**Desktop voice companion with a screen face**

**Who and why**
- For people who want a voice assistant with some character on the desk. It listens, answers over Wi-Fi and shows a face while it talks.

**Look**
- A small television set on two legs: pink body, white front.
- No joint line across the top or sides, and no screws in sight from the front.

**Size and mass**
- At most 55 mm wide, 50 mm deep and 70 mm high, without its cable, to fit under a monitor.
- At most 70 g.
- Must not tip on a 10° slope.

**Use**
- Picture at least 25 mm square.
- Talk, volume up and volume down are worked by feel, with a click at 1.6 N.
- It hears and is heard clearly at 1 m.
- 2.5 hours of talking away from the mains, at an average of 0.75 W.
- The user can shut off radio, screen and microphones for certain. It still charges then.

**Loads**
- 50 N from a thumb on the talk control or either volume control.
- 50 N on the front or on the back.
- 20 N when a charging plug is pushed in.

**Must mate with**
- USB Type-C, 5 V. Plug bodies measure up to 12.35 x 6.5 mm.

**Environment and rules**
- Dry indoor use, with household dust. No water rating.
- Radio approval, and transport rules for batteries.

**Service**
- A repairer can change the cell with common hand tools and without damage to the case.

**Volume and cost**
- 30,000 a year.
- Factory cost of at most €14, with tooling spread over the first year.

**Our shop**
- We assemble small consumer electronics and have our own board line. Regular suppliers do sheet metal, die casting, machining, plastics and rubber moulding, 3D printing, extrusion, thermoforming, die cutting, springs, cable sets and packaging.

# The design

## What the brief fixes

A 1.3 inch square panel gives 1.3 x 25.4 / √2 = 23.3 mm of picture, which is too small. A 1.54 inch panel gives 27.7 mm, in an outline of 31.5 x 33.7 x 2.1 mm.

Talking for 2.5 h at 0.75 W takes 1.9 Wh. A 600 mAh, 3.7 V cell holds 2.2 Wh and weighs 11.5 g. With it I estimate 60 g for the whole unit; a cell of twice the capacity would bring that to 71.5 g, over the limit.

The worst load is a 50 N thumb on a key whose switch clicks at 1.6 N.

## Getting everything behind a 28 mm face

| Question | Chosen | Alternative, and why it loses |
|---|---|---|
| Body | One shell open at both ends, with front and back let in | Two half shells put a joint across top and sides |
| Shell material | Moulded plastic | A metal shell shields the antenna |
| Speaker, cell, port board | Speaker behind the cell, port board below | One above the other they need 20 + 25.5 + 13.2 = 58.7 mm. At the 70 mm limit, legs, walls and keys leave about 56 |
| Electronics | Upright main board at the front, small port board at the rear | A single upright board is over 28 mm from either the screen or the socket |
| Back fixing | Four screws | Inward snaps need lifters in the mould, and are harder on a repairer |

The rear stack is 20.2 mm deep: cover, speaker gasket, speaker, tray, tape, cell and insulating sheet. The front unit takes 7.1 mm from the bezel's face to the main board's rear. The 44 mm between the outer faces leaves 16.7 mm for the radio module, plugs and a loop of ribbon.

The shell is 49.5 x 62 x 41 mm with 1.8 mm walls. Its legs leave an arch 43 mm wide and 9.4 mm high, where the rating label is out of sight.

## A thumb on a small switch

The keys stand in a row 8.5 mm behind the shell's front. Their front edges are at 5.7 mm and the flat soles begin at 4.8 mm, so a straight press does not tip the unit forward.

Each cap slides in the top wall with 0.2 mm a side, kept in by a flange. A ridge below it rests on a rubber pad, 3 mm across and 2 mm thick, on the plunger of a right-angle switch. A rigid link would put all 50 N into the switch and its solder joints. Here the plunger stops after 0.3 mm, the pad gives, and at 0.8 mm the ridge's ends land on a shelf of the bezel.

The shelf is 1.2 mm thick, stands on four webs and bears on the main board's upper edge. I estimate that 15 N reach the switch and 35 N the shelf, with 0.3 mm of sag and up to 34 MPa at its worst corner. This needs a test.

## Screen, sound and radio

The window, 28.4 x 29.5 mm, clears the picture by 0.35 mm at the sides and 0.9 mm above and below. A foam gasket in front and a foam frame behind have similar areas, 177 and 210 mm², so both are squeezed by about 28%. The gasket is there to keep dust off the picture, and both take up tolerances.

Two microphones sit on the display side of the board. Silicone boots join them to pinholes in the bezel, with 4.9 mm from face to microphone. The boxed speaker faces the rear on its own gasket, so that less of its sound reaches the microphones through the case. The grille has 28 holes of 1.5 mm.

The antenna sticks under the top wall, 10 mm or more from display, boards, cell and speaker. A bought radio module and a cell with its own protection board shorten the approval work.

## Holding the two ends

**Front.** Four hooks hold the bezel. Their free length is 10.1 mm, their thickness 1.25 mm, and they bend 0.6 mm: strain is 1.5 x 1.25 x 0.6 / 10.1² = 1.1%, under the 1.8% or so that handbooks allow ABS for a single bend. A 50 N push on the bezel lands on a ledge 0.7 mm wide. Its straight parts alone give 97 mm², so 0.5 MPa.

**Back.** The cover rests on four bosses in the shell. If one takes all 50 N, its rib, 1 mm wide and 9.7 mm deep, sees 50 x 4.9 / (9.7² / 6) = 16 MPa.

**Socket.** The plug pushes the port board off its two posts, so each screw holds 10 N, or 10 / (π x 1.7 x 3.8) = 0.5 MPa round its thread. The board bends between screws 18 mm apart: 20 x 18 / 4 = 90 N·mm on at least 11 x 1.2 mm gives 34 MPa, low for FR4, which breaks above about 340 MPa.

## Moulds, dies and boards at 30,000 a year

Each €10,000 of tooling adds €0.33 to a first-year unit, so moulding suits the cost aim.

| Piece | Material | Process | What it asks of the shape |
|---|---|---|---|
| Shell | ABS | Injection moulding | 0.5° draft to the front; slides for arch and key openings |
| Bezel | ABS | Injection moulding | A slide each side, under the barbs |
| Rear cover, cell tray | ABS | Injection moulding | Straight draw |
| Outer buttons (2), middle button | ABS | Injection moulding | Straight draw, cored from below |
| Main board, port board | FR4 | Etched, placed, soldered | Outlines clear hooks and bosses |
| Key pads (3) | EPDM | Die cutting | Flat disc |
| Microphone boots (2) | Silicone | Compression moulding | Plain oval with a bore |
| Display gasket and pad, speaker gasket | Foam | Die cutting | Flat |
| Cell tape | Stretch-release foam tape | Die cutting | Flat strip; its dry tab is folded up on fitting |
| Insulating sheet, rating label | PET | Die cutting | Flat |

Bezel and cover have their gates in sunk pockets that the shell hides, so a vestige does not hold them off their seats.

Bought: display, radio module, antenna, microphones, meshes, key switches, slide switch, USB socket, connectors, speaker, cell, and twelve screws of one size, 1.7 x 5 mm.

## Power and leads

The slide switch shuts down the 3.3 V regulator that feeds radio, screen and microphones. The charger stays live.

One 10-way ribbon, 80 mm long, joins the boards. It reaches 48 mm out of the shell, so it is plugged in while the rear unit lies beside it. Two hooks on the cell tray then guide its loop. Speaker and cell plug into the port board. The display's tail passes a notch in the main board.

## Assembly and cell change

1. Build the front unit on the bezel, face down: gasket, meshes, display, boots, pad, main board, four screws, tail, ribbon.
2. Build the rear unit on the cover: speaker, port board, tray, cell.
3. Lay the shell on its top, stick in the antenna and drop in the keys.
4. Plug in the antenna, pass the ribbon through and snap in the front unit, which then keeps the keys in place.
5. Plug in the ribbon, then the cell. Close with four screws, test, and stick on the label.

A repairer undoes four screws, unplugs the cell, lifts the ribbon out of its hooks and draws the tape out sideways by its tab, which frees the cell. On plain foam the cell would have to be prised off, and a screwdriver pushed under the pouch could pierce it and start a fire. So the tape is a stretch-release strip, 9 mm wide to pass between the tray's fences, and its tab stands 8 mm up beside the cell's end. The new cell needs a new strip and a new insulating sheet, as the old sheet is glued to the old cell. The strip's hold on the cell has to be tested, and it costs more than plain foam.

## Check against the brief

| Target | Verdict |
|---|---|
| 55 x 50 x 70 mm | Met: 49.5 x 45 x 62.8 over bezel, the cover's ridges and keys |
| 70 g | 60 g estimated; to be weighed |
| 10° slope | To be tested. Soles reach 15.7 mm from the middle; with the mass 35 mm up and 5 mm off centre, it tips at 17° |
| Look: colours, joints, screws | Met: one-piece pink shell, white bezel, and the only outside screws are in the back |
| 25 mm picture | Met: 27.7 mm |
| Keys worked by feel | To be tested. They stand 1.1 mm proud, and talk is 6.4 mm wide against 4.8 mm for volume |
| Click at 1.6 N | To be tested. The switch clicks at 1.6 N, but cap and pad lie between it and the finger |
| 50 N on a key | To be tested |
| 50 N on front or back | To be tested. The ledge sees 0.5 MPa and a boss rib 16 MPa; a thumb on the screen's glass or the middle of the cover is not worked out |
| 20 N at the plug | To be tested. The board sees 34 MPa and each screw's thread 0.5 MPa; the cover, which passes the push on to the shell, is not worked out |
| Heard and hearing at 1 m | To be tested |
| 2.5 h | 2.22 / 0.75 = 3.0 h calculated; to be tested |
| Sure shut-off, charging when off | Not yet shown: the circuit is planned but not drawn, and is to be tested. The cover's ridges keep a flat surface 0.6 mm off the knob |
| USB-C plug bodies | Met: relief of 13 x 7.2 mm |
| Dust | To be tested |
| Radio and transport rules | To be tested |
| Cell change | Access met, with a screwdriver; freeing the cell unharmed by its tape's tab is to be tested |
| €14 | Not costed: parts, boards, labour and tooling have to be priced before release. Moulded ABS, die-cut foams, a snapped bezel and one screw size serve it |

A trade-off I accept, if the 50 N test bears it out: the key shelf sags under a hard press. Still open: the run time falls below 2.5 h once the cell has lost about 16% of its capacity. The buyer has to say whether 2.5 h is meant for a new cell or an aged one; for an aged one, the cell must grow or the draw must fall. 
The power knob stands 0.4 mm proud, so a fingernail finds it. Unguarded, it could catch when the unit lies on its back, and turn the microphones on again unasked. So the cover has a ridge 1 mm high at each end of the knob's travel, which leaves 1 - 0.4 = 0.6 mm for tolerances and a soft surface. The ridges stand 2.3 mm clear of the knob's end positions, so that a nail still drops in beside it.

design.py (build123d, millimetres) builds the pieces and their assembly, and ends with product, the parts list, where each made piece names the folder of its shop programs. Part 1 of 2:

FILE: design.py
"""Desktop voice companion: a moulded shell on two legs, a bezel with a colour screen, and three buttons."""
import math

from build123d import *


DRAFT, SHOW_DRAFT = 0.5, 1
SHUT_DRAFT = 3  # where the mould's halves shut on each other
GATE_POCKET_W, GATE_POCKET_D, GATE_POCKET_H = 4, 0.5, 1  # sinks a gate's vestige below an edge that fits into the shell
LEAD_IN, RIB, ROOT_R, INNER_R = 0.3, 1.1, 0.25, 0.4
CUT_R = 2  # corners of pads and films

# Shell; width and height hold at the rear face, and the draft narrows them toward the front
BODY_W, BODY_H, BODY_D = 49.5, 62, 41
TOP_R, EDGE_R = 7.5, 0.6
ARCH_W, ARCH_H, ARCH_R, LEG_END_R = 43, 9.4, 4.5, 4.8
WALL = 1.8
GUTTER_R = 0.8  # the room runs down into each leg's root, for an even wall
REBATE_D, REBATE_PLAY = 2.5, 0.1  # seat of the bezel
FLANGE_T, LEDGE, OPENING_R = 1.6, 0.7, 4.8
CATCH_Y, CATCH_PITCH, CATCH_PLAY = 12.5, 3.2, 0.15  # ribs that the bezel's hooks catch behind
COLUMN_X, COLUMN_PITCH, COLUMN_D, COLUMN_L, COLUMN_BORE, COLUMN_RIB = 17.8, 39.4, 3.6, 10, 1.8, 1  # short bosses for the cover's screws, each held off the wall by a rib
LABEL_W, LABEL_D, LABEL_T = 24, 16, 0.1

# Bezel
BEZEL_W, BEZEL_H, BEZEL_R, BEZEL_EDGE_R = 45, 48, 6, 1.2
BEZEL_Z, BEZEL_PROUD, FACE_T = 35.4, 3, 2
WINDOW_W, WINDOW_H, WINDOW_R, WINDOW_BEVEL, WINDOW_EDGE_R = 28.4, 29.5, 0.5, 7, 0.5  # the window clears the lit area by 0.35 at the left and right, and by 0.9 above and below
PINHOLE_X, PINHOLE_UP, PINHOLE_MOUTH, PINHOLE_D, PINHOLE_CONE = 16.7, 4.2, 2.2, 1.5, 70
PINHOLE_STEP, INLET_D = 1.1, 1.8  # at this depth the inlet steps aside, clear of the display's edge
SKIRT_T, POCKET_RIB_H, TIE_L = 1.5, 2, 3.5
SIDE_RIB_DOWN, END_RIB_PITCH, POCKET_LEAD, POCKET_LEAD_ANGLE = 6, 7, 0.9, 30  # ribs that locate the display
SHELF_T, SHELF_L, SHELF_SLOT, SHELF_PLAY = 1.2, 10.8, 4, 0.1  # shelf that stops the caps, and bears on the main board's edge
OUTER_WEB_X, WEB_T, WEB_LEAD, WEB_SLOT = 14.1, 1.2, 2.5, 1.7  # webs under the shelf, and their slots in the board
HOOK_W, HOOK_T, HOOK_UP, HOOK_PLAY = 5, 1.25, 11, 0.1
BARB, BARB_W, BARB_LAND, BARB_LEAD = 0.7, 4.6, 0.4, 30

# Buttons
BUTTON_PITCH, BUTTON_Y, BUTTON_PROUD = 9.6, 8.5, 1.1
OUTER_BUTTON_W, MIDDLE_BUTTON_W, BUTTON_D = 4.8, 6.4, 5.6  # turned crosswise, neither cap enters its opening
BUTTON_R, BUTTON_EDGE_R, BUTTON_PLAY = 0.6, 0.4, 0.2
BUTTON_WALL, BUTTON_CROWN, BUTTON_LIP, BUTTON_FLANGE_T, BUTTON_CORE_R = 1, 1.3, 0.8, 1.2, 0.5
RIDGE_OUT, RIDGE_T, RIDGE_H, RIDGE_EDGE = 0.7, 1.2, 1, 0.2  # its middle presses the key pad, and its ends land on the shelf beside the webs
KEY_PAD_D, KEY_PAD_T = 3, 2  # rubber of 60 Shore A, which passes about 15 N of a 50 N press to the switch
FREE_PLAY, KEY_TRAVEL, STROKE = 0.2, 0.8, 0.3  # the cap's play under the top wall, its way down to the shelf, and the plunger's own

# Flat-ended pan-head screws for plastics, PB 1.7 x 5, and their bosses
SCREW_D, SCREW_L, SCREW_PITCH, SCREW_END = 1.7, 5, 0.64, 0.15
HEAD_D, HEAD_H, HEAD_CROWN, RECESS_W, RECESS_L, RECESS_D = 3.2, 1.4, 0.55, 0.4, 1.8, 0.8
PILOT_D, PILOT_L, BOSS_D, CLEAR_D = 1.35, 4.4, 3.8, 1.9
HEAD_BORE_D, HEAD_SEAT_T, SEAT_HOLE_D = 3.6, 1.2, 2.1  # sunk seats in moulded pieces

# Display: 1.54 inch panel with a 12-way tail of 0.5 pitch
DISPLAY_W, DISPLAY_H, DISPLAY_T, DISPLAY_R, DISPLAY_PLAY = 31.5, 33.7, 2.1, 0.5, 0.15
DISPLAY_DOWN = 0.5  # the driver's ledge lies below the lit area
TAIL_W, TAIL_T, TAIL_BEND_R, TAIL_END_T, TAIL_END_L = 6.5, 0.1, 1.3, 0.3, 4.5
TAIL_START, TAIL_LOOP_H = 2, 6.5  # in front of the board, and behind it: the loop is the slack for plugging in
GASKET_T, GASKET_BACK, DISPLAY_SQUEEZE = 0.5, 0.4, 0.28  # the gasket sticks on both faces, and stands back from the window
PAD_W, PAD_H, PAD_RIM, PAD_T = 29, 27.5, 2, 2  # a frame of about the gasket's area, so that both are squeezed alike

# Microphones, their boots and meshes
MIC_W, MIC_L, MIC_H, MIC_X, MIC_PORT_D, MIC_PORT_OFF = 3, 4, 1, 17.4, 0.4, 0.6
BOOT_W, BOOT_H, BOOT_BORE, BOOT_L = 3, 4, 1.6, 3.6
MESH_D, MESH_T = 2.8, 0.1

# Main board; places are seen from the rear, from its middle
BOARD_W, BOARD_H, BOARD_T, BOARD_R = 40, 43, 1.2, 2
BOARD_HOLE_X, BOARD_HOLE_UP = 17.6, 19.1
NOTCH_W, NOTCH_D, NOTCH_R = 8, 1.5, 0.6  # the tail's way round the lower edge
MODULE_AT, TAIL_SOCKET_AT, PORT_SOCKET_AT = (-9.7, 2), (9.6, -10.2), (-5, -17.6)

# Radio module ESP32-S3-WROOM-1U, with a U.FL receptacle
MODULE_W, MODULE_L, MODULE_H, MODULE_T = 18, 19.2, 3.2, 0.8
CAN_W, CAN_L, CAN_R, CAN_NOTCH = 15.65, 17.5, 0.6, 5
UFL_AT, UFL_W, UFL_BASE_H, UFL_D, UFL_H = (-6, -7.14), 2.6, 0.35, 2, 1.25
UFL_PLUG_D, UFL_PLUG_H, UFL_CRIMP_W, UFL_CRIMP_L = 2.8, 2.3, 1.5, 3.5

# Flexible antenna under the top wall, 10 or more from display, boards, switches, cell and speaker
ANTENNA_W, ANTENNA_D, ANTENNA_T, ANTENNA_Y = 25, 9, 0.15, 28.5
FEED_W, FEED_L, FEED_H, COAX_D, COAX_BEND_R = 2, 4, 1.4, 1.13, 4

# Tail socket Hirose FH12
TAIL_SOCKET_W, TAIL_SOCKET_H, TAIL_SOCKET_BACK, TAIL_SOCKET_MOUTH = 10.1, 2, 1.2, 4.4
TAIL_IN, TAIL_UP = 3.4, 0.85

# Wire sockets and plugs, Molex PicoBlade
WAY_PITCH, SOCKET_ENDS, SOCKET_D, SOCKET_H, SOCKET_WALL, SOCKET_OFF = 1.25, 3, 3.7, 4.7, 0.45, 0.75
PIN_T, PIN_W, PIN_H, PIN_FOOT_L, PIN_FOOT_H = 0.3, 0.5, 3.7, 2.7, 0.3
PLUG_IN, PLUG_OUT, PLUG_GRIP, WIRE_D, WIRE_BEND_R = 3, 1, 0.03, 0.8, 3
PORT_WAYS, CELL_WAYS, SPEAKER_WAYS = 10, 3, 2
TERMINAL_W, TERMINAL_D, TERMINAL_L = 0.9, 1.3, 3.2
HEADER_D, HEADER_H, HEADER_PIN_L, HEADER_PIN_HOLE = 3.2, 4.2, 2.3, 0.5  # the through-hole kind

# Right-angle tactile switch, 6 x 6
SWITCH_W, SWITCH_SIZE, SWITCH_AXIS, SWITCH_FRONT, SWITCH_BACK, SWITCH_SHEET = 7.3, 6, 4, 2.6, 0.85, 0.3
SWITCH_PIN_PITCH, SWITCH_PIN_W, SWITCH_PIN_HOLE, LEAD_L = 4.5, 0.7, 1, 1.6  # leads are clipped 1 short of the display
SWITCH_LEG_PITCH, SWITCH_LEG_W, SWITCH_LEG_HOLE, SWITCH_LEG_BACK = 7, 1, 1.3, 2.5
PLUNGER_D, PLUNGER_BORE, PLUNGER_TIP, PLUNGER_L, PLUNGER_EDGE = 3.5, 3.6, 3.15, 1.6, 0.2

# Slide switch for the power, C&K OS102011MS2Q
SLIDE_W, SLIDE_D, SLIDE_H, SLIDE_TRAVEL, SLIDE_PLAY = 8.6, 4.3, 4.7, 2, 0.05
KNOB_W, KNOB_H, KNOB_IN = 2, 4, 1.5
SLIDE_PIN_PITCH, SLIDE_PIN, SLIDE_PIN_HOLE, SLIDE_LEG_PITCH, SLIDE_LEG, SLIDE_LEG_HOLE, SLIDE_LEAD_L = 2, (0.5, 0.3), 0.8, 8.2, (0.4, 1.2), 1.5, 2.5

# Rear cover
COVER_T, COVER_PLAY = 2, 0.15
HEAD_BORE_L, HEAD_BOSS_D = 1.5, 5
GRILLE_D, GRILLE_PITCH, GRILLE_COUNT = 1.5, 3, (7, 4)
TALL_RIB, SEAT_PLAY, LEAD_NOTCH_W, LEAD_NOTCH_D = 1.2, 0.2, 2.6, 3.2
POWER_X, POWER_SLOT, POWER_DISH, POWER_DISH_R = 16.5, (4.8, 2.8), (8, 4.6), 1.2  # opening for the power switch's knob
GUARD_W, GUARD_H, GUARD_OFF = 1, 1, 0.3  # ridges at the dish's ends, which stand higher than the knob

# Cell tray
TRAY_T, TRAY_R, TRAY_SCREW_PITCH, EAR_D = 2, 1, 39, 5.4
EAR_DROP = 2  # sinks the screws' heads out of the pouch's reach
FENCE_H, LONG_FENCE_L, SHORT_FENCE_L, SHORT_FENCE_PITCH, BAY_PLAY = 4.5, 26, 6, 16, 0.3
CLIP_GAP, CLIP_W, CLIP_ARM, CLIP_ROOM = 14, 2.5, 3, 1.4  # two hooks hold the port lead on the cell's face

# Speaker and cell
SPEAKER_W, SPEAKER_H, SPEAKER_T, SPEAKER_R, SPEAKER_RIM, SPEAKER_Z = 30, 20, 6.8, 2, 3, 37
DIAPHRAGM_SUNK, DOME_W, DOME_H, DOME_T, DOME_SLOPE = 1.2, 18, 8, 0.6, 60
SPEAKER_GASKET_T, SPEAKER_SQUEEZE = 1.5, 0.34
CELL_W, CELL_H, CELL_T, CELL_R = 35, 25.5, 7.2, 1.5  # pouch cell 702535 at its largest, with its tape
CELL_HEAD_W, CELL_HEAD_H, CELL_HEAD_T, CELL_HEAD_R = 2, 23, 6, 0.8  # the protection board makes the pack 37 long
CELL_TAPE_W, CELL_TAPE_H, CELL_TAPE_T, CELL_TAB_H = 28, 9, 1, 8  # stretch-release strip, which is drawn out between the tray's short fences
SHEET_W, SHEET_H, SHEET_T = 35, 24, 0.2

# USB Type-C receptacle, room for its plug, and the port board
USB_SHELL, USB_MOUTH, USB_TONGUE, USB_L, USB_DEPTH, USB_TONGUE_L = (8.94, 3.26), (8.34, 2.56), (6.69, 0.7), 7.5, 6.2, 4.45
USB_TAB_PITCH, USB_TAB_W, USB_TAB_T, USB_TAB_HOLE = (4.8, 4.3), 0.4, 0.3, 0.7
USB_Z, USB_OPENING, USB_RELIEF, USB_RELIEF_R, USB_RELIEF_D = 20.5, (9.4, 3.7), (13, 7.2), 0.8, 0.8  # takes the largest Type-C overmould, 12.35 x 6.5
PORT_W, PORT_H, PORT_R, PORT_UP, PORT_HOLE_PITCH = 31, 13.2, 1, 2.2, 18
WING_X, WING_H, LEAD_SLOT_D = 22.3, 6.8, 4.6  # the wing carries the power switch, and the slot holds the speaker's lead
PORT_HEADER_UP, CELL_SOCKET_X, SPEAKER_SOCKET_X = 6.5, 12, -12.4

# Sizes that follow
SLOPE = math.tan(math.radians(DRAFT))
ROOM_W, ROOM_TOP, ROOM_FLOOR = BODY_W - 2 * WALL, BODY_H - WALL, ARCH_H + WALL
FLANGE_Y = REBATE_D + FLANGE_T
OPENING_W, OPENING_H = BEZEL_W - 2 * LEDGE, BEZEL_H - 2 * LEDGE
BEZEL_T = BEZEL_PROUD + REBATE_D
HOOK_X = OPENING_W / 2 - HOOK_PLAY
CATCH_UP = BEZEL_PROUD + CATCH_Y + CATCH_PLAY
DISPLAY_UP = FACE_T + GASKET_T * (1 - DISPLAY_SQUEEZE)
BOARD_UP = DISPLAY_UP + DISPLAY_T + PAD_T * (1 - DISPLAY_SQUEEZE)
POCKET_W, POCKET_H = DISPLAY_W + 2 * DISPLAY_PLAY, DISPLAY_H + 2 * DISPLAY_PLAY
COLUMN_END = BODY_D - HEAD_BORE_L - HEAD_SEAT_T
COLUMN_Y = COLUMN_END - COLUMN_L
COLUMNS = [(x, BEZEL_Z + z) for z in (COLUMN_PITCH / 2, -COLUMN_PITCH / 2) for x in (-COLUMN_X, COLUMN_X)]
COLUMN_RIBS = [Location((x, z), math.copysign(45, -x) if z > BEZEL_Z else 180) for x, z in COLUMNS]
BUTTONS = [(-BUTTON_PITCH, OUTER_BUTTON_W), (0, MIDDLE_BUTTON_W), (BUTTON_PITCH, OUTER_BUTTON_W)]
BUTTON_Z = round(ROOM_TOP - (BODY_D - BUTTON_Y + BUTTON_D / 2 + BUTTON_LIP) * SLOPE - FREE_PLAY, 2)
CAP_H = FREE_PLAY + WALL + BUTTON_PROUD
RIDGE_UP = BUTTON_Z - BUTTON_FLANGE_T - RIDGE_H - BEZEL_Z
SWITCH_UP = RIDGE_UP - KEY_PAD_T - PLUNGER_TIP
SWITCHES = [(-x, SWITCH_UP) for x, _ in BUTTONS]
SHELF_UP = RIDGE_UP - KEY_TRAVEL + (BEZEL_PROUD + BUTTON_Y - FACE_T) * SLOPE
WEBS, WEB_FOOT = (-OUTER_WEB_X, -BUTTON_PITCH / 2, BUTTON_PITCH / 2, OUTER_WEB_X), POCKET_H / 2 - DISPLAY_DOWN
BOARD_EDGE_UP = round(SHELF_UP - SHELF_T + (BOARD_UP - FACE_T) * SLOPE - SHELF_PLAY, 2)
BOARD_SCREWS = [(x, up) for up in (BOARD_HOLE_UP, -BOARD_HOLE_UP) for x in (-BOARD_HOLE_X, BOARD_HOLE_X)]
MICS = [(side * MIC_X, PINHOLE_UP + MIC_PORT_OFF) for side in (1, -1)]
SPEAKER_UP = COVER_T + SPEAKER_GASKET_T * (1 - SPEAKER_SQUEEZE)
TRAY_UP = SPEAKER_UP + SPEAKER_T
COLLAR_UP, TRAY_BOSS_UP = TRAY_UP - SEAT_PLAY, TRAY_UP - EAR_DROP
COLLAR_W, COLLAR_H, COLLAR_R = SPEAKER_W + 2 * (SEAT_PLAY + TALL_RIB), SPEAKER_H + 2 * (SEAT_PLAY + TALL_RIB), SPEAKER_R + SEAT_PLAY + TALL_RIB
CELL_UP = TRAY_UP + TRAY_T + CELL_TAPE_T
BAY_W, BAY_H = CELL_W + CELL_HEAD_W + 2 * BAY_PLAY, CELL_H + 2 * BAY_PLAY
FENCE_Y = -(BAY_H + TALL_RIB) / 2
CLIP_UP = TRAY_T + CELL_TAPE_T + CELL_T + SHEET_T + CLIP_ROOM
PORT_FACE_UP = USB_RELIEF_D + USB_L
PORT_HEADERS = {"Port header": (0, PORT_WAYS), "Cell socket": (CELL_SOCKET_X, CELL_WAYS), "Speaker socket": (SPEAKER_SOCKET_X, SPEAKER_WAYS)}
ON_FLOOR = (Align.CENTER, Align.CENTER, Align.MIN)


def facing_front(y):
    return Plane(origin=(0, y, 0), x_dir=(1, 0, 0), z_dir=(0, -1, 0))


def facing_rear(y, z=0):
    return Plane(origin=(0, y, z), x_dir=(-1, 0, 0), z_dir=(0, 1, 0))


def facing_down(z):
    return Plane(origin=(0, 0, z), x_dir=(-1, 0, 0), z_dir=(0, 0, -1))


def level(part, axis, at):
    """The largest flat face across the axis at that place."""
    return part.faces().filter_by(GeomType.PLANE).filter_by(axis).filter_by_position(axis, at - 0.01, at + 0.01).sort_by(SortBy.AREA)[-1]


def bezel_outline(more=0.0):
    with BuildSketch() as outline:
        RectangleRounded(BEZEL_W + 2 * more, BEZEL_H + 2 * more, BEZEL_R + more)
    return outline.sketch


def room_outline(less=0.0):
    """The shell's inside at the rear face: one wall within the sides, the top and the arch."""
    with BuildSketch() as outline:
        RectangleRounded(ROOM_W - 2 * less, 2 * (ROOM_TOP - less), TOP_R - WALL - less)
        split(bisect_by=Plane.XZ, keep=Keep.BOTTOM)
        RectangleRounded(ARCH_W + 2 * (WALL + less), 2 * (ROOM_FLOOR + less), ARCH_R + WALL + less, mode=Mode.SUBTRACT)
        fillet(outline.vertices().group_by(Axis.Y)[0], GUTTER_R - less)
    return outline.sketch


def shell_opening():
    """Through the flange behind the bezel, and on to the screw bosses, toward which it lets their ribs rise."""
    with BuildPart() as opening:
        with BuildSketch(facing_rear(REBATE_D, BEZEL_Z)):
            RectangleRounded(OPENING_W, OPENING_H, OPENING_R)
        extrude(amount=FLANGE_T, taper=DRAFT)
        extrude(level(opening, Axis.Y, FLANGE_Y), amount=COLUMN_Y - FLANGE_Y, taper=SHUT_DRAFT)
    return opening.part


def gate_pocket(edge, parting):
    """Across the edge at that y, and down from the parting face."""
    with BuildPart() as pocket:
        with BuildSketch(facing_down(parting)):
            with Locations((0, edge)):
                Rectangle(GATE_POCKET_W, 2 * GATE_POCKET_D)
        extrude(amount=GATE_POCKET_H, taper=SHUT_DRAFT)
    return pocket.part


def make_shell():
    with BuildPart() as shell:
        with BuildSketch(facing_front(BODY_D)):
            RectangleRounded(BODY_W, 2 * BODY_H, TOP_R)
        extrude(amount=BODY_D, taper=DRAFT)
        split(bisect_by=Plane.XY)
        fillet(shell.edges().filter_by(Axis.X).group_by(Axis.Z)[0], LEG_END_R)
        flanks = shell.faces().filter_by(lambda face: abs(face.normal_at().X) > 0.1 or face.normal_at().Z > 0.1)
        fillet([edge for face in flanks for edge in face.edges() if edge.bounding_box().size.Y < BODY_D - LEG_END_R], EDGE_R)
        # arch between the legs; a slide forms it with the soles, which stay level
        with BuildSketch(facing_rear(0)) as arch:
            Trapezoid(ARCH_W + 2 * ARCH_H * SLOPE, ARCH_H, 90 - SHOW_DRAFT, align=(Align.CENTER, Align.MIN))
            fillet(arch.vertices().group_by(Axis.Y)[-1], ARCH_R)
        extrude(amount=BODY_D, mode=Mode.SUBTRACT)
        # room, open to the rear
        with BuildSketch(facing_front(BODY_D)):
            add(room_outline())
        extrude(amount=BODY_D - FLANGE_Y, taper=DRAFT, mode=Mode.SUBTRACT)
        fillet(level(shell, Axis.Y, FLANGE_Y).edges(), INNER_R)
        chamfer(level(shell, Axis.Y, BODY_D).inner_wires()[0].edges(), LEAD_IN)
        # ribs of the screw bosses, into the upper corners and the floor; in front of the bosses, the opening cuts them down
        with BuildSketch(facing_front(COLUMN_END - LEAD_IN)):
            with Locations(*COLUMN_RIBS):
                Rectangle(COLUMN_RIB, TOP_R - WALL, align=(Align.CENTER, Align.MIN))
        extrude(amount=COLUMN_END - LEAD_IN - FLANGE_Y, taper=-DRAFT)
        # rebate for the bezel, and the opening behind it
        with BuildSketch(facing_rear(0, BEZEL_Z)):
            add(bezel_outline(REBATE_PLAY + REBATE_D * SLOPE))
        extrude(amount=REBATE_D, taper=DRAFT, mode=Mode.SUBTRACT)
        chamfer(level(shell, Axis.Y, 0).inner_wires()[0].edges(), LEAD_IN)
        add(shell_opening(), mode=Mode.SUBTRACT)
        # catch ribs, a pair for each hook
        with BuildSketch(facing_rear(FLANGE_Y, BEZEL_Z)):
            with GridLocations(OPENING_W + WALL, 2 * HOOK_UP, 2, 2):
                with GridLocations(0, CATCH_PITCH, 1, 2):
                    Rectangle(WALL, RIB)
        extrude(amount=CATCH_Y - FLANGE_Y, taper=DRAFT)
        # the bosses are cored from the front and take the screws from the rear
        with BuildSketch(facing_rear(COLUMN_Y)):
            with Locations(*COLUMNS):
                Circle(COLUMN_D / 2 + COLUMN_L * SLOPE)
        extrude(amount=COLUMN_L, taper=DRAFT)
        with BuildSketch(facing_rear(COLUMN_Y)):
            with Locations(*COLUMNS):
                Circle(COLUMN_BORE / 2)
        extrude(amount=COLUMN_L - PILOT_L, taper=SHOW_DRAFT, mode=Mode.SUBTRACT)
        with Locations(facing_rear(COLUMN_END)):
            with Locations(*COLUMNS):
                CounterSinkHole(PILOT_D / 2, PILOT_D / 2 + LEAD_IN, SCREW_L, 90)
        # button openings
        with BuildSketch(facing_down(BODY_H)):
            for x, width in BUTTONS:
                with Locations((x, BUTTON_Y)):
                    RectangleRounded(width + 2 * BUTTON_PLAY, BUTTON_D + 2 * BUTTON_PLAY, BUTTON_R + BUTTON_PLAY)
        extrude(amount=2 * WALL, taper=DRAFT, mode=Mode.SUBTRACT)
    return shell.part


def key_shelf():
    """Part of the bezel: it reaches over the main board's edge and under the caps. Its webs pass between the switches, and locate the display's upper edge."""
    tip, pad_up = FACE_T + SHELF_L, BOARD_UP + BOARD_T + SWITCH_AXIS
    with BuildPart() as shelf:
        with BuildSketch(Plane.XY.offset(FACE_T)):
            with Locations((0, SHELF_UP)):
                Rectangle(2 * OUTER_WEB_X + WEB_T, SHELF_T, align=(Align.CENTER, Align.MAX))
            with Locations(*[(x, SHELF_UP) for x in WEBS]):
                Rectangle(WEB_T, SHELF_UP - WEB_FOOT, align=(Align.CENTER, Align.MAX))
        extrude(amount=SHELF_L, taper=DRAFT)
        # lead-ins for display and board
        chamfer(shelf.edges().group_by(Axis.Z)[-1].filter_by(Axis.X).group_by(Axis.Y)[0], WEB_LEAD)
        chamfer(shelf.edges().group_by(Axis.Z)[-1].filter_by(Axis.X).group_by(Axis.Y)[1], LEAD_IN)
        # a slot for each key pad
        with BuildSketch(Plane.XZ.offset(-SHELF_UP)) as slots:
            with Locations(*[(x, tip) for x, _ in SWITCHES]):
                Trapezoid(SHELF_SLOT + LEAD_IN / 2, tip - pad_up + SHELF_SLOT / 2, 90 - 2 * SHOW_DRAFT, rotation=180, align=(Align.CENTER, Align.MIN))
            fillet(slots.vertices().group_by(Axis.Y)[0], KEY_PAD_D / 2)
        extrude(amount=2 * SHELF_T, mode=Mode.SUBTRACT)
    return shelf.part


def make_bezel():
    """Lies on its face, at z = 0."""
    skirt_x, skirt_y = (BEZEL_W - SKIRT_T) / 2, (BEZEL_H - SKIRT_T) / 2
    flare = FACE_T * math.tan(math.radians(WINDOW_BEVEL))
    funnel = POCKET_LEAD * math.tan(math.radians(POCKET_LEAD_ANGLE))
    barb_root = HOOK_T / 4
    ramp = (BARB + barb_root) / math.tan(math.radians(BARB_LEAD))
    with BuildPart() as bezel:
        with BuildSketch(facing_down(BEZEL_T)):
            add(bezel_outline())
        extrude(amount=BEZEL_T, taper=SHOW_DRAFT)
        fillet(level(bezel, Axis.Z, 0).edges(), BEZEL_EDGE_R)
        with BuildSketch(facing_down(BEZEL_T)):
            add(bezel_outline(-SKIRT_T))
        extrude(amount=BEZEL_T - FACE_T, taper=SHOW_DRAFT, mode=Mode.SUBTRACT)
        fillet(level(bezel, Axis.Z, FACE_T).edges(), INNER_R)
        add(gate_pocket(-BEZEL_H / 2, BEZEL_T), mode=Mode.SUBTRACT)
        # bevelled window
        with BuildSketch():
            RectangleRounded(WINDOW_W + 2 * flare, WINDOW_H + 2 * flare, WINDOW_R + flare)
        extrude(amount=FACE_T, taper=WINDOW_BEVEL, mode=Mode.SUBTRACT)
        fillet(level(bezel, Axis.Z, 0).inner_wires()[0].edges(), WINDOW_EDGE_R)
        # sound inlets
        with Locations(facing_down(0)):
            with Locations((-PINHOLE_X, PINHOLE_UP), (PINHOLE_X, PINHOLE_UP)):
                CounterSinkHole(PINHOLE_D / 2, PINHOLE_MOUTH / 2, PINHOLE_STEP, PINHOLE_CONE)
        with Locations((-MIC_X, PINHOLE_UP, PINHOLE_STEP), (MIC_X, PINHOLE_UP, PINHOLE_STEP)):
            Cylinder(INLET_D / 2, FACE_T - PINHOLE_STEP, align=ON_FLOOR, mode=Mode.SUBTRACT)
        # ribs from the skirt to the display's edges; three on each side hold a boot
        with BuildSketch(Plane.XY.offset(FACE_T)):
            for up, end in ((PINHOLE_UP + (BOOT_H + RIB) / 2, POCKET_W / 2), (PINHOLE_UP, MIC_X + BOOT_W / 2), (PINHOLE_UP - (BOOT_H + RIB) / 2, POCKET_W / 2), (-SIDE_RIB_DOWN, POCKET_W / 2)):
                with Locations((0, up)):
                    with GridLocations(skirt_x + end, 0, 2, 1):
                        Rectangle(skirt_x - end, RIB)
            with Locations((0, -skirt_y)):
                with GridLocations(END_RIB_PITCH, 0, 2, 1):
                    Rectangle(RIB, skirt_y - POCKET_H / 2 - DISPLAY_DOWN, align=(Align.CENTER, Align.MIN))
        extrude(amount=POCKET_RIB_H, taper=DRAFT)
        # their ends slope, to lead the display in
        with BuildSketch(facing_down(FACE_T + POCKET_RIB_H)):
            with Locations((0, -DISPLAY_DOWN)):
                Rectangle(POCKET_W + 2 * funnel, POCKET_H + 2 * funnel)
        extrude(amount=POCKET_LEAD, taper=POCKET_LEAD_ANGLE, mode=Mode.SUBTRACT)
        # four bosses carry the main board, each tied to its corner
        with BuildSketch(Plane.XY.offset(FACE_T)):
            with Locations(*BOARD_SCREWS):
                Circle(BOSS_D / 2)
        extrude(amount=BOARD_UP - FACE_T, taper=DRAFT)
        with BuildSketch(Plane.XY.offset(FACE_T)):
            with Locations(*[Location(at, angle) for at, angle in zip(BOARD_SCREWS, (135, 45, -135, -45))]):
                Rectangle(TIE_L, RIB, align=(Align.MIN, Align.CENTER))
        extrude(amount=POCKET_RIB_H, taper=DRAFT)
        with Locations(Plane.XY.offset(BOARD_UP)):
            with Locations(*BOARD_SCREWS):
                CounterSinkHole(PILOT_D / 2, PILOT_D / 2 + LEAD_IN, PILOT_L, 90)
        add(key_shelf())
        # four snap hooks
        with BuildSketch(Plane.XY.offset(FACE_T)):
            with GridLocations(2 * HOOK_X - HOOK_T, 2 * HOOK_UP, 2, 2):
                Rectangle(HOOK_T, HOOK_W)
        extrude(amount=CATCH_UP + BARB_LAND + ramp - FACE_T, taper=DRAFT)
        for side in (1, -1):
            for up in (HOOK_UP, -HOOK_UP):
                with BuildSketch(Plane(origin=(side * HOOK_X, up, CATCH_UP), x_dir=(side, 0, 0), z_dir=(0, -side, 0))):
                    Polygon((-barb_root, 0), (BARB, 0), (BARB, BARB_LAND), (-barb_root, BARB_LAND + ramp), align=None)
                extrude(amount=BARB_W / 2, both=True)
    return bezel.part


def button(width):
    """The flange's top is z = 0."""
    core_w, core_d = width - 2 * BUTTON_WALL, (BUTTON_D - 2 * BUTTON_WALL - RIDGE_T) / 2
    with BuildPart() as cap:
        with BuildSketch():
            RectangleRounded(width, BUTTON_D, BUTTON_R)
        extrude(amount=CAP_H, taper=SHOW_DRAFT)
        fillet(cap.edges().group_by(Axis.Z)[-1], BUTTON_EDGE_R)
        # flange that keeps the cap in
        with BuildSketch(facing_down(0)):
            RectangleRounded(width + 2 * BUTTON_LIP, BUTTON_D + 2 * BUTTON_LIP, BUTTON_R)
        extrude(amount=BUTTON_FLANGE_T, taper=DRAFT)
        # two cores leave a stem across the middle
        with BuildSketch(Plane.XY.offset(-BUTTON_FLANGE_T)):
            with GridLocations(0, core_d + RIDGE_T, 1, 2):
                RectangleRounded(core_w, core_d, BUTTON_CORE_R)
        extrude(amount=BUTTON_FLANGE_T + CAP_H - BUTTON_CROWN, taper=DRAFT, mode=Mode.SUBTRACT)
        fillet(cap.edges().filter_by_position(Axis.Z, CAP_H - BUTTON_CROWN - 0.01, CAP_H - BUTTON_CROWN + 0.01), ROOT_R)
        # the stem runs out as a ridge, so that the flange stays clear when the cap rocks
        with BuildSketch(facing_down(-BUTTON_FLANGE_T)):
            Rectangle(width + 2 * RIDGE_OUT, RIDGE_T)
        extrude(amount=RIDGE_H, taper=SHOW_DRAFT)
        chamfer(cap.edges().group_by(Axis.Z)[0].filter_by(Axis.X), RIDGE_EDGE)
    return cap.part


def make_outer_button():
    return button(OUTER_BUTTON_W)


def make_middle_button():
    return button(MIDDLE_BUTTON_W)


def make_rear_cover():
    """Its outer face is z = 0; only the ridges beside the power knob stand out from it."""
    inner = Plane.XY.offset(COVER_T)
    with BuildPart() as cover:
        with BuildSketch(facing_down(COVER_T)):
            add(room_outline(COVER_PLAY))
        extrude(amount=COVER_T, taper=DRAFT)
        chamfer(level(cover, Axis.Z, 0).edges(), LEAD_IN)
        add(gate_pocket(ROOM_TOP - COVER_PLAY, COVER_T), mode=Mode.SUBTRACT)
        # collar round the speaker, and the tray's bosses, each tied to it by a rib
        with BuildSketch(inner):
            with Locations((0, SPEAKER_Z)):
                with GridLocations(TRAY_SCREW_PITCH, 0, 2, 1):
                    Circle(BOSS_D / 2)
        extrude(amount=TRAY_BOSS_UP - COVER_T, taper=DRAFT)
        with BuildSketch(inner):
            with Locations((0, SPEAKER_Z)):
                Rectangle(TRAY_SCREW_PITCH, TALL_RIB)
        extrude(amount=TRAY_BOSS_UP - COVER_T - 2 * LEAD_IN, taper=DRAFT)
        with BuildSketch(inner):
            with Locations((0, SPEAKER_Z)):
                RectangleRounded(COLLAR_W, COLLAR_H, COLLAR_R)
        extrude(amount=COLLAR_UP - COVER_T, taper=DRAFT)
        with BuildSketch(facing_down(COLLAR_UP)):
            with Locations((0, SPEAKER_Z)):
                RectangleRounded(COLLAR_W - 2 * TALL_RIB, COLLAR_H - 2 * TALL_RIB, COLLAR_R - TALL_RIB)
        seat = extrude(amount=COLLAR_UP - COVER_T, taper=DRAFT, mode=Mode.SUBTRACT).faces().sort_by(Axis.Z)[0]
        fillet(cover.edges().filter_by(lambda edge: seat.distance_to(edge @ 0.5) < 0.01), ROOT_R)
        chamfer(level(cover, Axis.Z, COLLAR_UP).inner_wires()[0].edges(), LEAD_IN)
        # bosses of the port board
        with BuildSketch(inner):
            with Locations((0, USB_Z)):
                with GridLocations(PORT_HOLE_PITCH, 0, 2, 1):
                    Circle(BOSS_D / 2)
        extrude(amount=PORT_FACE_UP - COVER_T, taper=DRAFT)
        fillet(cover.edges(Select.LAST).filter_by(GeomType.CIRCLE).group_by(Axis.Z)[0], ROOT_R)
        # pilot holes; below the screw's reach they taper on down to the plate
        for middle, top, pitch in ((SPEAKER_Z, TRAY_BOSS_UP, TRAY_SCREW_PITCH), (USB_Z, PORT_FACE_UP, PORT_HOLE_PITCH)):
            with Locations((-pitch / 2, middle, top), (pitch / 2, middle, top)):
                CounterSinkHole(PILOT_D / 2, PILOT_D / 2 + LEAD_IN, PILOT_L, 90)
            with BuildSketch(facing_down(top - PILOT_L)):
                with Locations((-pitch / 2, middle), (pitch / 2, middle)):
                    Circle(PILOT_D / 2)
            extrude(amount=top - PILOT_L - COVER_T, taper=2 * SHOW_DRAFT, mode=Mode.SUBTRACT)
        # notch for the speaker's lead, and the grille
        with BuildSketch(facing_down(COLLAR_UP)):
            with Locations((-SPEAKER_SOCKET_X, SPEAKER_Z - (COLLAR_H - TALL_RIB) / 2)):
                Rectangle(LEAD_NOTCH_W, 2 * TALL_RIB)
        extrude(amount=LEAD_NOTCH_D, taper=SHOW_DRAFT, mode=Mode.SUBTRACT)
        with Locations((0, SPEAKER_Z)):
            with GridLocations(GRILLE_PITCH, GRILLE_PITCH, *GRILLE_COUNT):
                Hole(GRILLE_D / 2)
        # sunk seats of the four screws
        with BuildSketch(inner):
            with Locations(*COLUMNS):
                Circle(HEAD_BOSS_D / 2)
        extrude(amount=HEAD_BORE_L + HEAD_SEAT_T - COVER_T, taper=DRAFT)
        with Locations(facing_down(0)):
            with Locations(*COLUMNS):
                CounterBoreHole(SEAT_HOLE_D / 2, HEAD_BORE_D / 2, HEAD_BORE_L, HEAD_BORE_L + HEAD_SEAT_T)
        # openings for the USB Type-C receptacle and the power switch's knob, with reliefs for the plug's body and a fingernail
        with BuildSketch():
            with Locations((0, USB_Z)):
                RectangleRounded(*USB_RELIEF, USB_RELIEF_R)
            with Locations((POWER_X, USB_Z)):
                RectangleRounded(*POWER_DISH, POWER_DISH_R)
        extrude(amount=USB_RELIEF_D, taper=SHOW_DRAFT, mode=Mode.SUBTRACT)
        with BuildSketch(facing_down(COVER_T)):
            with Locations((0, USB_Z)):
                SlotOverall(*USB_OPENING)
            with Locations((-POWER_X, USB_Z)):
                RectangleRounded(*POWER_SLOT, INNER_R)
        mouths = extrude(amount=COVER_T, mode=Mode.SUBTRACT).faces().group_by(Axis.Z)[-1]
        chamfer(cover.edges().filter_by(lambda edge: any(mouth.distance_to(edge @ 0.5) < 0.01 for mouth in mouths)), LEAD_IN)
        # a ridge at each end of the knob's travel keeps a table off the knob, and lets a fingernail in
        with BuildSketch(facing_down(0)):
            with Locations((-POWER_X, USB_Z)):
                with GridLocations(POWER_DISH[0] + 2 * GUARD_OFF + GUARD_W, 0, 2, 1):
                    RectangleRounded(GUARD_W, POWER_DISH[1], INNER_R)
        extrude(amount=GUARD_H, taper=SHOW_DRAFT)
        fillet(cover.edges().group_by(Axis.Z)[0], ROOT_R)
    return cover.part


def make_cell_tray():
    """Its underside, z = 0, presses the speaker onto its gasket; the cell lies between its fences."""
    with BuildPart() as tray:
        with BuildSketch():
            with GridLocations(0, BAY_H + TALL_RIB, 1, 2):
                Rectangle(LONG_FENCE_L, TALL_RIB)
            with GridLocations(BAY_W + TALL_RIB, SHORT_FENCE_PITCH, 2, 2):
                Rectangle(TALL_RIB, SHORT_FENCE_L)
        extrude(amount=TRAY_T + FENCE_H, taper=DRAFT)
        chamfer(tray.edges().group_by(Axis.Z)[-1], LEAD_IN)
        with BuildSketch():
            RectangleRounded(BAY_W + TALL_RIB / 4, BAY_H + TALL_RIB / 4, TRAY_R)
        extrude(amount=TRAY_T, taper=DRAFT)
        with BuildSketch():
            SlotCenterToCenter(TRAY_SCREW_PITCH, EAR_D)
        extrude(amount=TRAY_T, taper=DRAFT)
        # two hooks on the lower fence, which is open between them so that the mould reaches under their arms
        with BuildSketch():
            with Locations((0, FENCE_Y)):
                Rectangle(CLIP_GAP + 2 * CLIP_W, TALL_RIB)
        extrude(amount=CLIP_UP + TALL_RIB, taper=DRAFT)
        with BuildSketch():
            with Locations((0, FENCE_Y)):
                Rectangle(CLIP_GAP, 2 * TALL_RIB)
        extrude(amount=CLIP_UP, taper=SHUT_DRAFT, mode=Mode.SUBTRACT)
        with BuildSketch(facing_down(CLIP_UP + TALL_RIB)):
            with Locations((0, FENCE_Y)):
                Rectangle(CLIP_GAP - 2 * CLIP_ARM, 2 * TALL_RIB)
        extrude(amount=2 * TALL_RIB, taper=DRAFT, mode=Mode.SUBTRACT)
        # the ears stand on the cover's bosses, one on each side of its collar
        with BuildSketch(facing_down(0)):
            with GridLocations(TRAY_SCREW_PITCH, 0, 2, 1):
                Circle(EAR_D / 2)
        extrude(amount=EAR_DROP, taper=2 * SHOW_DRAFT)
        with Locations((0, 0, TRAY_T)):
            with GridLocations(TRAY_SCREW_PITCH, 0, 2, 1):
                CounterBoreHole(SEAT_HOLE_D / 2, HEAD_BORE_D / 2, TRAY_T + EAR_DROP - HEAD_SEAT_T, TRAY_T + EAR_DROP)
    return tray.part


def make_main_board():
    """The display's side is z = 0."""
    with BuildPart() as board:
        with BuildSketch() as outline:
            RectangleRounded(BOARD_W, BOARD_H, BOARD_R)
            with Locations((TAIL_SOCKET_AT[0], -BOARD_H / 2)):
                RectangleRounded(NOTCH_W, 2 * NOTCH_D, NOTCH_R, mode=Mode.SUBTRACT)
            # the bezel's shelf bears on this edge, and its webs pass through the slots
            with Locations((0, BOARD_EDGE_UP)):
                Rectangle(2 * OUTER_WEB_X, BOARD_H, align=(Align.CENTER, Align.MIN), mode=Mode.SUBTRACT)
            with Locations(*[(x, BOARD_H / 2) for x in WEBS]):
                SlotOverall(BOARD_H - 2 * (WEB_FOOT - 2 * LEAD_IN), WEB_SLOT, 90, mode=Mode.SUBTRACT)
        extrude(amount=BOARD_T)
        with Locations(*BOARD_SCREWS):
            Hole(CLEAR_D / 2)
        with Locations(*SWITCHES):
            with GridLocations(SWITCH_PIN_PITCH, 0, 2, 1):
                Hole(SWITCH_PIN_HOLE / 2)
            with Locations((-SWITCH_LEG_PITCH / 2, -SWITCH_LEG_BACK), (SWITCH_LEG_PITCH / 2, -SWITCH_LEG_BACK)):
                Hole(SWITCH_LEG_HOLE / 2)
    return board.part


def make_port_board():
    """The origin lies under the receptacle, and +y is downward."""
    top = PORT_UP - PORT_H / 2
    with BuildPart() as board:
        with BuildSketch() as outline:
            with Locations((0, top)):
                Rectangle(PORT_W, PORT_H, align=(Align.CENTER, Align.MIN))
                Rectangle(WING_X, WING_H, align=Align.MIN)
            fillet(outline.vertices(), PORT_R)
            with Locations((SPEAKER_SOCKET_X, top)):
                RectangleRounded(LEAD_NOTCH_W, 2 * LEAD_SLOT_D, NOTCH_R, mode=Mode.SUBTRACT)
        extrude(amount=BOARD_T)
        with GridLocations(PORT_HOLE_PITCH, 0, 2, 1):
            Hole(CLEAR_D / 2)
        with GridLocations(*USB_TAB_PITCH, 2, 2):
            Hole(USB_TAB_HOLE / 2)
        for x, ways in PORT_HEADERS.values():
            with Locations((x, PORT_HEADER_UP)):
                with GridLocations(WAY_PITCH, 0, ways, 1):
                    Hole(HEADER_PIN_HOLE / 2)
        with Locations((POWER_X, 0)):
            with GridLocations(SLIDE_PIN_PITCH, 0, 3, 1):
                Hole(SLIDE_PIN_HOLE / 2)
            with GridLocations(SLIDE_LEG_PITCH, 0, 2, 1):
                Hole(SLIDE_LEG_HOLE / 2)
    return board.part


def make_display_gasket():
    """The origin is the window's middle."""
    with BuildPart() as gasket:
        with BuildSketch():
            with Locations((0, -DISPLAY_DOWN)):
                RectangleRounded(DISPLAY_W, DISPLAY_H, DISPLAY_R)
            RectangleRounded(WINDOW_W + 2 * GASKET_BACK, WINDOW_H + 2 * GASKET_BACK, WINDOW_R, mode=Mode.SUBTRACT)
        extrude(amount=GASKET_T)
    return gasket.part


def flat_piece(width, height, radius, thickness):
    with BuildPart() as flat:
        with BuildSketch():
            RectangleRounded(width, height, radius)
        extrude(amount=thickness)
    return flat.part


def frame_piece(width, height, rim, radius, thickness):
    with BuildPart() as frame:
        with BuildSketch():
            RectangleRounded(width, height, radius)
            RectangleRounded(width - 2 * rim, height - 2 * rim, radius, mode=Mode.SUBTRACT)
        extrude(amount=thickness)
    return frame.part


def make_display_pad():
    return frame_piece(PAD_W, PAD_H, PAD_RIM, CUT_R, PAD_T)


def make_cell_tape():
    """Stretch-release tape, as fitted: beyond its stuck length runs a dry tab, folded up beside the cell's end."""
    fold = BAY_W / 2 + CELL_TAPE_T
    with BuildPart() as tape:
        with Locations((-fold, 0)):
            Box(fold + CELL_TAPE_W / 2, CELL_TAPE_H, CELL_TAPE_T, align=(Align.MIN, Align.CENTER, Align.MIN))
            Box(CELL_TAPE_T, CELL_TAPE_H, CELL_TAB_H, align=(Align.MIN, Align.CENTER, Align.MIN))
    return tape.part


def make_insulating_sheet():
    return flat_piece(SHEET_W, SHEET_H, CUT_R, SHEET_T)


def make_rating_label():
    return flat_piece(LABEL_W, LABEL_D, CUT_R, LABEL_T)


def make_speaker_gasket():
    return frame_piece(SPEAKER_W, SPEAKER_H, SPEAKER_RIM, SPEAKER_R, SPEAKER_GASKET_T)


def make_key_pad():
    with BuildPart() as pad:
        Cylinder(KEY_PAD_D / 2, KEY_PAD_T, align=ON_FLOOR)
    return pad.part


def make_microphone_boot():
    """At its free length; an oval, which its ribs and the display's edge take either way round, but not crosswise."""
    with BuildPart() as boot:
        with BuildSketch():
            SlotOverall(BOOT_H, BOOT_W, 90)
            Circle(BOOT_BORE / 2, mode=Mode.SUBTRACT)
        extrude(amount=BOOT_L)
    return boot.part


# Bought parts, to their catalogue sizes


def make_display():
    """The glass is z = 0."""
    return flat_piece(DISPLAY_W, DISPLAY_H, DISPLAY_R, DISPLAY_T)


def make_display_tail():
    """In the main board's coordinates: from the panel's lower edge through the board's notch, and in a loop into the socket."""
    start, tip = -DISPLAY_DOWN - DISPLAY_H / 2, TAIL_SOCKET_AT[1] - TAIL_SOCKET_MOUTH + TAIL_IN
    turn, slot = -BOARD_H / 2 + LEAD_IN + TAIL_BEND_R, BOARD_T + TAIL_UP
    with BuildPart() as tail:
        with BuildSketch(Plane.YZ.offset(TAIL_SOCKET_AT[0])):
            with BuildLine():
                down = Line((start, -TAIL_START), (turn, -TAIL_START))
                first = JernArc(down @ 1, down % 1, TAIL_BEND_R, -90)
                out = Line(first @ 1, (turn - TAIL_BEND_R, TAIL_LOOP_H))
                loop = JernArc(out @ 1, out % 1, TAIL_BEND_R, -180)
                back = Line(loop @ 1, (turn + TAIL_BEND_R, slot + TAIL_BEND_R))
                last = JernArc(back @ 1, back % 1, TAIL_BEND_R, 90)
                Line(last @ 1, (tip, slot))
                offset(amount=TAIL_T, kind=Kind.INTERSECTION, side=Side.LEFT)
            make_face()
        extrude(amount=TAIL_W / 2, both=True)
        # stiffened end
        with Locations((TAIL_SOCKET_AT[0], tip, slot)):
            Box(TAIL_W, TAIL_END_L, TAIL_END_T, align=(Align.CENTER, Align.MAX, Align.CENTER))
    return tail.part


def make_tail_socket():
    with BuildPart() as socket:
        with Locations((0, TAIL_SOCKET_BACK)):
            Box(TAIL_SOCKET_W, TAIL_SOCKET_BACK + TAIL_SOCKET_MOUTH, TAIL_SOCKET_H, align=(Align.CENTER, Align.MAX, Align.MIN))
        chamfer(socket.edges().filter_by(Axis.X).group_by(Axis.Z)[-1], LEAD_IN)
        with Locations((0, -TAIL_SOCKET_MOUTH, TAIL_UP)):
            Box(TAIL_W, TAIL_IN, TAIL_END_T, align=(Align.CENTER, Align.MIN, Align.CENTER), mode=Mode.SUBTRACT)
    return socket.part


def make_radio_module():
    """The receptacle for the antenna stands in a corner of the shield."""
    with BuildPart() as module:
        Box(MODULE_W, MODULE_L, MODULE_T, align=ON_FLOOR)
        with BuildSketch(Plane.XY.offset(MODULE_T)) as can:
            Rectangle(CAN_W, CAN_L)
            with Locations(UFL_AT):
                Rectangle(CAN_NOTCH, CAN_NOTCH, mode=Mode.SUBTRACT)
            fillet(can.vertices(), CAN_R)
        extrude(amount=MODULE_H - MODULE_T)
        fillet(module.edges().group_by(Axis.Z)[-1], CAN_R / 2)
        with Locations((*UFL_AT, MODULE_T)):
            Box(UFL_W, UFL_W, UFL_BASE_H, align=ON_FLOOR)
            Cylinder(UFL_D / 2, UFL_H, align=ON_FLOOR)
    return module.part


def make_antenna_plug():
    """In its receptacle's coordinates; the cable leaves toward -y."""
    with BuildPart() as plug:
        with BuildSketch(Plane.XY.offset(UFL_BASE_H)):
            Circle(UFL_PLUG_D / 2)
        extrude(amount=UFL_PLUG_H - UFL_BASE_H)
        with Locations((0, 0, UFL_PLUG_H)):
            Box(UFL_CRIMP_W, UFL_CRIMP_L, UFL_CRIMP_W, align=(Align.CENTER, Align.MAX, Align.MAX))
        Cylinder((UFL_D - PLUG_GRIP) / 2, UFL_H, align=ON_FLOOR, mode=Mode.SUBTRACT)
    return plug.part


def make_antenna():
    """Its adhesive face is z = 0; the cable is soldered on at the -y edge."""
    with BuildPart() as antenna:
        with BuildSketch():
            RectangleRounded(ANTENNA_W, ANTENNA_D, CUT_R / 2)
        extrude(amount=ANTENNA_T)
        with Locations((0, -ANTENNA_D / 2, ANTENNA_T)):
            Box(FEED_W, FEED_L, FEED_H, align=(Align.CENTER, Align.MIN, Align.MIN))
        fillet(antenna.edges().group_by(Axis.Z)[-1], CAN_R)
    return antenna.part


def make_microphone():
    with BuildPart() as mic:  # port on top
        Box(MIC_W, MIC_L, MIC_H, align=ON_FLOOR)
        with Locations((0, -MIC_PORT_OFF, MIC_H)):
            Hole(MIC_PORT_D / 2, MIC_H / 2)
    return mic.part


def make_mesh():
    with BuildPart() as mesh:
        Cylinder(MESH_D / 2, MESH_T, align=ON_FLOOR)
    return mesh.part


def make_switch():
    """Stands on z = 0, with its origin between the two contact pins."""
    with BuildPart() as switch:
        with Locations((0, -SWITCH_BACK, SWITCH_AXIS)):
            Box(SWITCH_SIZE, SWITCH_FRONT + SWITCH_BACK, SWITCH_SIZE, align=(Align.CENTER, Align.MIN, Align.CENTER))
        with Locations((0, SWITCH_FRONT, SWITCH_AXIS)):
            Box(SWITCH_W, SWITCH_SHEET, SWITCH_SIZE, align=(Align.CENTER, Align.MAX, Align.CENTER))
        with GridLocations(SWITCH_LEG_PITCH, 0, 2, 1):
            with Locations((0, SWITCH_FRONT)):
                Box(SWITCH_SHEET, SWITCH_SIZE + SWITCH_BACK, SWITCH_AXIS + SWITCH_SIZE / 2, align=(Align.CENTER, Align.MAX, Align.MIN))
            with Locations((0, -SWITCH_LEG_BACK, -LEAD_L)):
                Box(SWITCH_SHEET, SWITCH_LEG_W, LEAD_L, align=ON_FLOOR)
        with Locations((0, 0, -LEAD_L)):
            with GridLocations(SWITCH_PIN_PITCH, 0, 2, 1):
                Box(SWITCH_PIN_W, SWITCH_SHEET, LEAD_L + SWITCH_AXIS, align=ON_FLOOR)
        with Locations(facing_rear(SWITCH_FRONT, SWITCH_AXIS)):
            Hole(PLUNGER_BORE / 2, PLUNGER_L - PLUNGER_TIP + SWITCH_FRONT + STROKE)
    return switch.part


def make_switch_plunger():
    with BuildPart() as plunger:  # in the switch's coordinates
        with BuildSketch(facing_rear(PLUNGER_TIP, SWITCH_AXIS)):
            Circle(PLUNGER_D / 2)
        extrude(amount=-PLUNGER_L)
        chamfer(plunger.edges().group_by(Axis.Y)[-1], PLUNGER_EDGE)
    return plunger.part


def make_power_switch():
    """Stands on z = 0, with its origin on the middle pin."""
    with BuildPart() as switch:
        Box(SLIDE_W, SLIDE_D, SLIDE_H, align=ON_FLOOR)
        with Locations((0, 0, SLIDE_H - KNOB_IN)):
            Box(KNOB_W + SLIDE_TRAVEL, KNOB_W + 2 * SLIDE_PLAY, KNOB_IN, align=ON_FLOOR, mode=Mode.SUBTRACT)
        with BuildSketch():
            with GridLocations(SLIDE_PIN_PITCH, 0, 3, 1):
                Rectangle(*SLIDE_PIN)
            with GridLocations(SLIDE_LEG_PITCH, 0, 2, 1):
                Rectangle(*SLIDE_LEG)
        extrude(amount=-SLIDE_LEAD_L)
    return switch.part


def make_power_knob():
    with BuildPart() as knob:  # in the switch's coordinates, switched on
        with Locations((SLIDE_TRAVEL / 2, 0, SLIDE_H - KNOB_IN)):
            Box(KNOB_W, KNOB_W, KNOB_IN + KNOB_H, align=ON_FLOOR)
        chamfer(knob.edges().group_by(Axis.Z)[-1], PLUNGER_EDGE)
    return knob.part


def way_places(ways):
    return [((k - (ways - 1) / 2) * WAY_PITCH, -SOCKET_OFF) for k in range(ways)]


def plug_section(ways, grip=0.0):
    """Two corners are cut off as a key, so that the plug goes in one way only."""
    with BuildSketch() as section:
        with Locations((0, -SOCKET_OFF)):
            Rectangle((ways - 1) * WAY_PITCH + SOCKET_ENDS - 2 * SOCKET_WALL + grip, SOCKET_D - 2 * SOCKET_WALL + grip)
        chamfer(section.vertices().group_by(Axis.Y)[0], SOCKET_WALL)
    return section.sketch


def make_socket_pin():
    with BuildPart() as pin:  # a blade with a foot on its pad
        Box(PIN_T, PIN_W, PIN_H, align=ON_FLOOR)
        Box(PIN_T, PIN_FOOT_L, PIN_FOOT_H, align=(Align.CENTER, Align.MIN, Align.MIN))
    return pin.part

def make_plug_terminal():
    with BuildPart() as terminal:  # a fork that grips the blade, with the wire crimped on top
        Box(TERMINAL_W, TERMINAL_D, TERMINAL_L, align=ON_FLOOR)
        Box(PIN_T, TERMINAL_D, PIN_H + PLUG_IN - SOCKET_H + LEAD_IN, align=ON_FLOOR, mode=Mode.SUBTRACT)
    return terminal.part


def wire_socket(ways):
    width, pin = (ways - 1) * WAY_PITCH + SOCKET_ENDS, make_socket_pin()
    with BuildPart() as socket:
        with Locations((0, -SOCKET_OFF)):
            Box(width, SOCKET_D, SOCKET_H, align=ON_FLOOR)
        with Locations((0, -2 * SOCKET_OFF)):
            Box(width + SOCKET_ENDS, SOCKET_D - 2 * SOCKET_OFF, SOCKET_WALL, align=ON_FLOOR)
        with BuildSketch(Plane.XY.offset(SOCKET_H)):
            add(plug_section(ways))
        extrude(amount=-PLUG_IN, mode=Mode.SUBTRACT)
        with Locations(*way_places(ways)):
            add(pin, mode=Mode.SUBTRACT)
    return socket.part


def make_header_pin():
    with BuildPart() as pin:  # a blade on a tail through the board
        Box(PIN_T, PIN_W, PIN_H + HEADER_H - SOCKET_H, align=ON_FLOOR)
        with Locations(facing_down(0)):
            Box(PIN_T, PIN_T, HEADER_PIN_L, align=ON_FLOOR)
    return pin.part


def wire_header(ways):
    # the catalogue's uneven walls are drawn alike round the plug
    pin = make_header_pin()
    with BuildPart() as header:
        with Locations((0, -SOCKET_OFF)):
            Box((ways - 1) * WAY_PITCH + SOCKET_ENDS, HEADER_D, HEADER_H, align=ON_FLOOR)
        with BuildSketch(Plane.XY.offset(HEADER_H)):
            add(plug_section(ways))
        extrude(amount=-PLUG_IN, mode=Mode.SUBTRACT)
        with Locations(*way_places(ways)):
            add(pin, mode=Mode.SUBTRACT)
    return header.part


def wire_plug(ways):
    with BuildPart() as plug:  # in its socket's coordinates
        with BuildSketch(Plane.XY.offset(SOCKET_H)):
            add(plug_section(ways, PLUG_GRIP))
        extrude(amount=-PLUG_IN)
        chamfer(plug.edges().group_by(Axis.Z)[0], LEAD_IN)
        with Locations((0, -SOCKET_OFF, SOCKET_H)):
            Box((ways - 1) * WAY_PITCH + SOCKET_ENDS, SOCKET_D - SOCKET_WALL, PLUG_OUT, align=ON_FLOOR)
        with BuildSketch():
            with Locations(*way_places(ways)):
                Rectangle(TERMINAL_W, TERMINAL_D)
        extrude(amount=SOCKET_H + PLUG_OUT, mode=Mode.SUBTRACT)
    return plug.part


def make_usb_socket():
    with BuildPart() as socket:  # USB Type-C receptacle
        with BuildSketch():
            SlotOverall(*USB_SHELL)
        extrude(amount=USB_L)
        with BuildSketch(Plane.XY.offset(USB_L)):
            SlotOverall(*USB_MOUTH)
        extrude(amount=-USB_DEPTH, mode=Mode.SUBTRACT)
        Box(*USB_TONGUE, USB_L - USB_DEPTH + USB_TONGUE_L, align=ON_FLOOR)
        with GridLocations(USB_TAB_PITCH[0], 0, 2, 1):
            Box(USB_TAB_W, USB_TAB_PITCH[1] + USB_TAB_T, USB_TAB_T, align=ON_FLOOR)
        with Locations((0, 0, -BOARD_T)):
            with GridLocations(*USB_TAB_PITCH, 2, 2):
                Box(USB_TAB_W, USB_TAB_T, BOARD_T, align=ON_FLOOR)
    return socket.part


def make_speaker():
    """A driver in a closed box; the diaphragm faces -z."""
    with BuildPart() as speaker:
        with BuildSketch():
            RectangleRounded(SPEAKER_W, SPEAKER_H, SPEAKER_R)
        extrude(amount=SPEAKER_T)
        with BuildSketch():
            RectangleRounded(SPEAKER_W - 2 * SPEAKER_RIM, SPEAKER_H - 2 * SPEAKER_RIM, 2 * SPEAKER_R)
        extrude(amount=DIAPHRAGM_SUNK, mode=Mode.SUBTRACT)
        with BuildSketch(facing_down(DIAPHRAGM_SUNK)):
            SlotOverall(DOME_W, DOME_H)
        extrude(amount=DOME_T, taper=DOME_SLOPE)
    return speaker.part


def make_cell():
    """The protection board and thermistor lie under tape at the +x end."""
    with BuildPart() as cell:
        with Locations((-CELL_HEAD_W / 2, 0)):
            Box(CELL_W, CELL_H, CELL_T, align=ON_FLOOR)
        fillet(cell.edges().filter_by(Axis.X), CELL_R)
        with Locations((CELL_W / 2, 0)):
            Box(CELL_HEAD_W, CELL_HEAD_H, CELL_HEAD_T, align=ON_FLOOR)
        fillet(cell.edges().filter_by(Axis.Y).group_by(Axis.X)[-1], CELL_HEAD_R)
    return cell.part


def make_screw():
    """Pan head with a cross recess."""
    with BuildPart() as screw:
        Cylinder(HEAD_D / 2, HEAD_H, align=ON_FLOOR)
        fillet(screw.edges().group_by(Axis.Z)[-1], HEAD_CROWN)
        with Locations(facing_down(0)):
            Cylinder(SCREW_D / 2, SCREW_L, align=ON_FLOOR)
        chamfer(screw.edges().group_by(Axis.Z)[0], SCREW_END)
        with BuildSketch(facing_down(HEAD_H)):
            Rectangle(RECESS_L, RECESS_W)
            Rectangle(RECESS_W, RECESS_L)
        extrude(amount=RECESS_D, mode=Mode.SUBTRACT)
    return screw.part


if __name__ == "__main__":
    on_bezel = facing_rear(-BEZEL_PROUD, BEZEL_Z).location
    on_board = on_bezel * Location((0, 0, BOARD_UP))
    on_parts = on_board * Location((0, 0, BOARD_T))
    on_cover = facing_front(BODY_D).location
    on_port = facing_rear(BODY_D - PORT_FACE_UP - BOARD_T, USB_Z).location * Rotation(0, 0, 180)
    turned_over = Rotation(0, 180, 0)
    on_socket = on_parts * Location(PORT_SOCKET_AT)
    on_header = {name: on_port * Location((x, PORT_HEADER_UP - SOCKET_OFF), 180) * turned_over for name, (x, _) in PORT_HEADERS.items()}
    in_header = {name: place * Location((0, 0, HEADER_H - SOCKET_H)) for name, place in on_header.items()}
    on_power = on_port * Location((POWER_X, 0, BOARD_T))
    on_ufl = on_parts * Location(MODULE_AT) * Location((*UFL_AT, MODULE_T))
    on_ceiling = Location((0, BODY_D, ROOM_TOP), (DRAFT, 0, 0)) * Location((0, ANTENNA_Y - BODY_D)) * turned_over
    on_tray = on_cover * Location((0, SPEAKER_Z, TRAY_UP))
    outer_button, switch, plunger, key_pad, screw = make_outer_button(), make_switch(), make_switch_plunger(), make_key_pad(), make_screw()
    boot, mesh, mic = make_microphone_boot(), make_mesh(), make_microphone()
    pin, header_pin, terminal, port_plug = make_socket_pin(), make_header_pin(), make_plug_terminal(), wire_plug(PORT_WAYS)
    SOCKET_WAYS = [("Port socket", on_socket * Location(way)) for way in way_places(PORT_WAYS)]
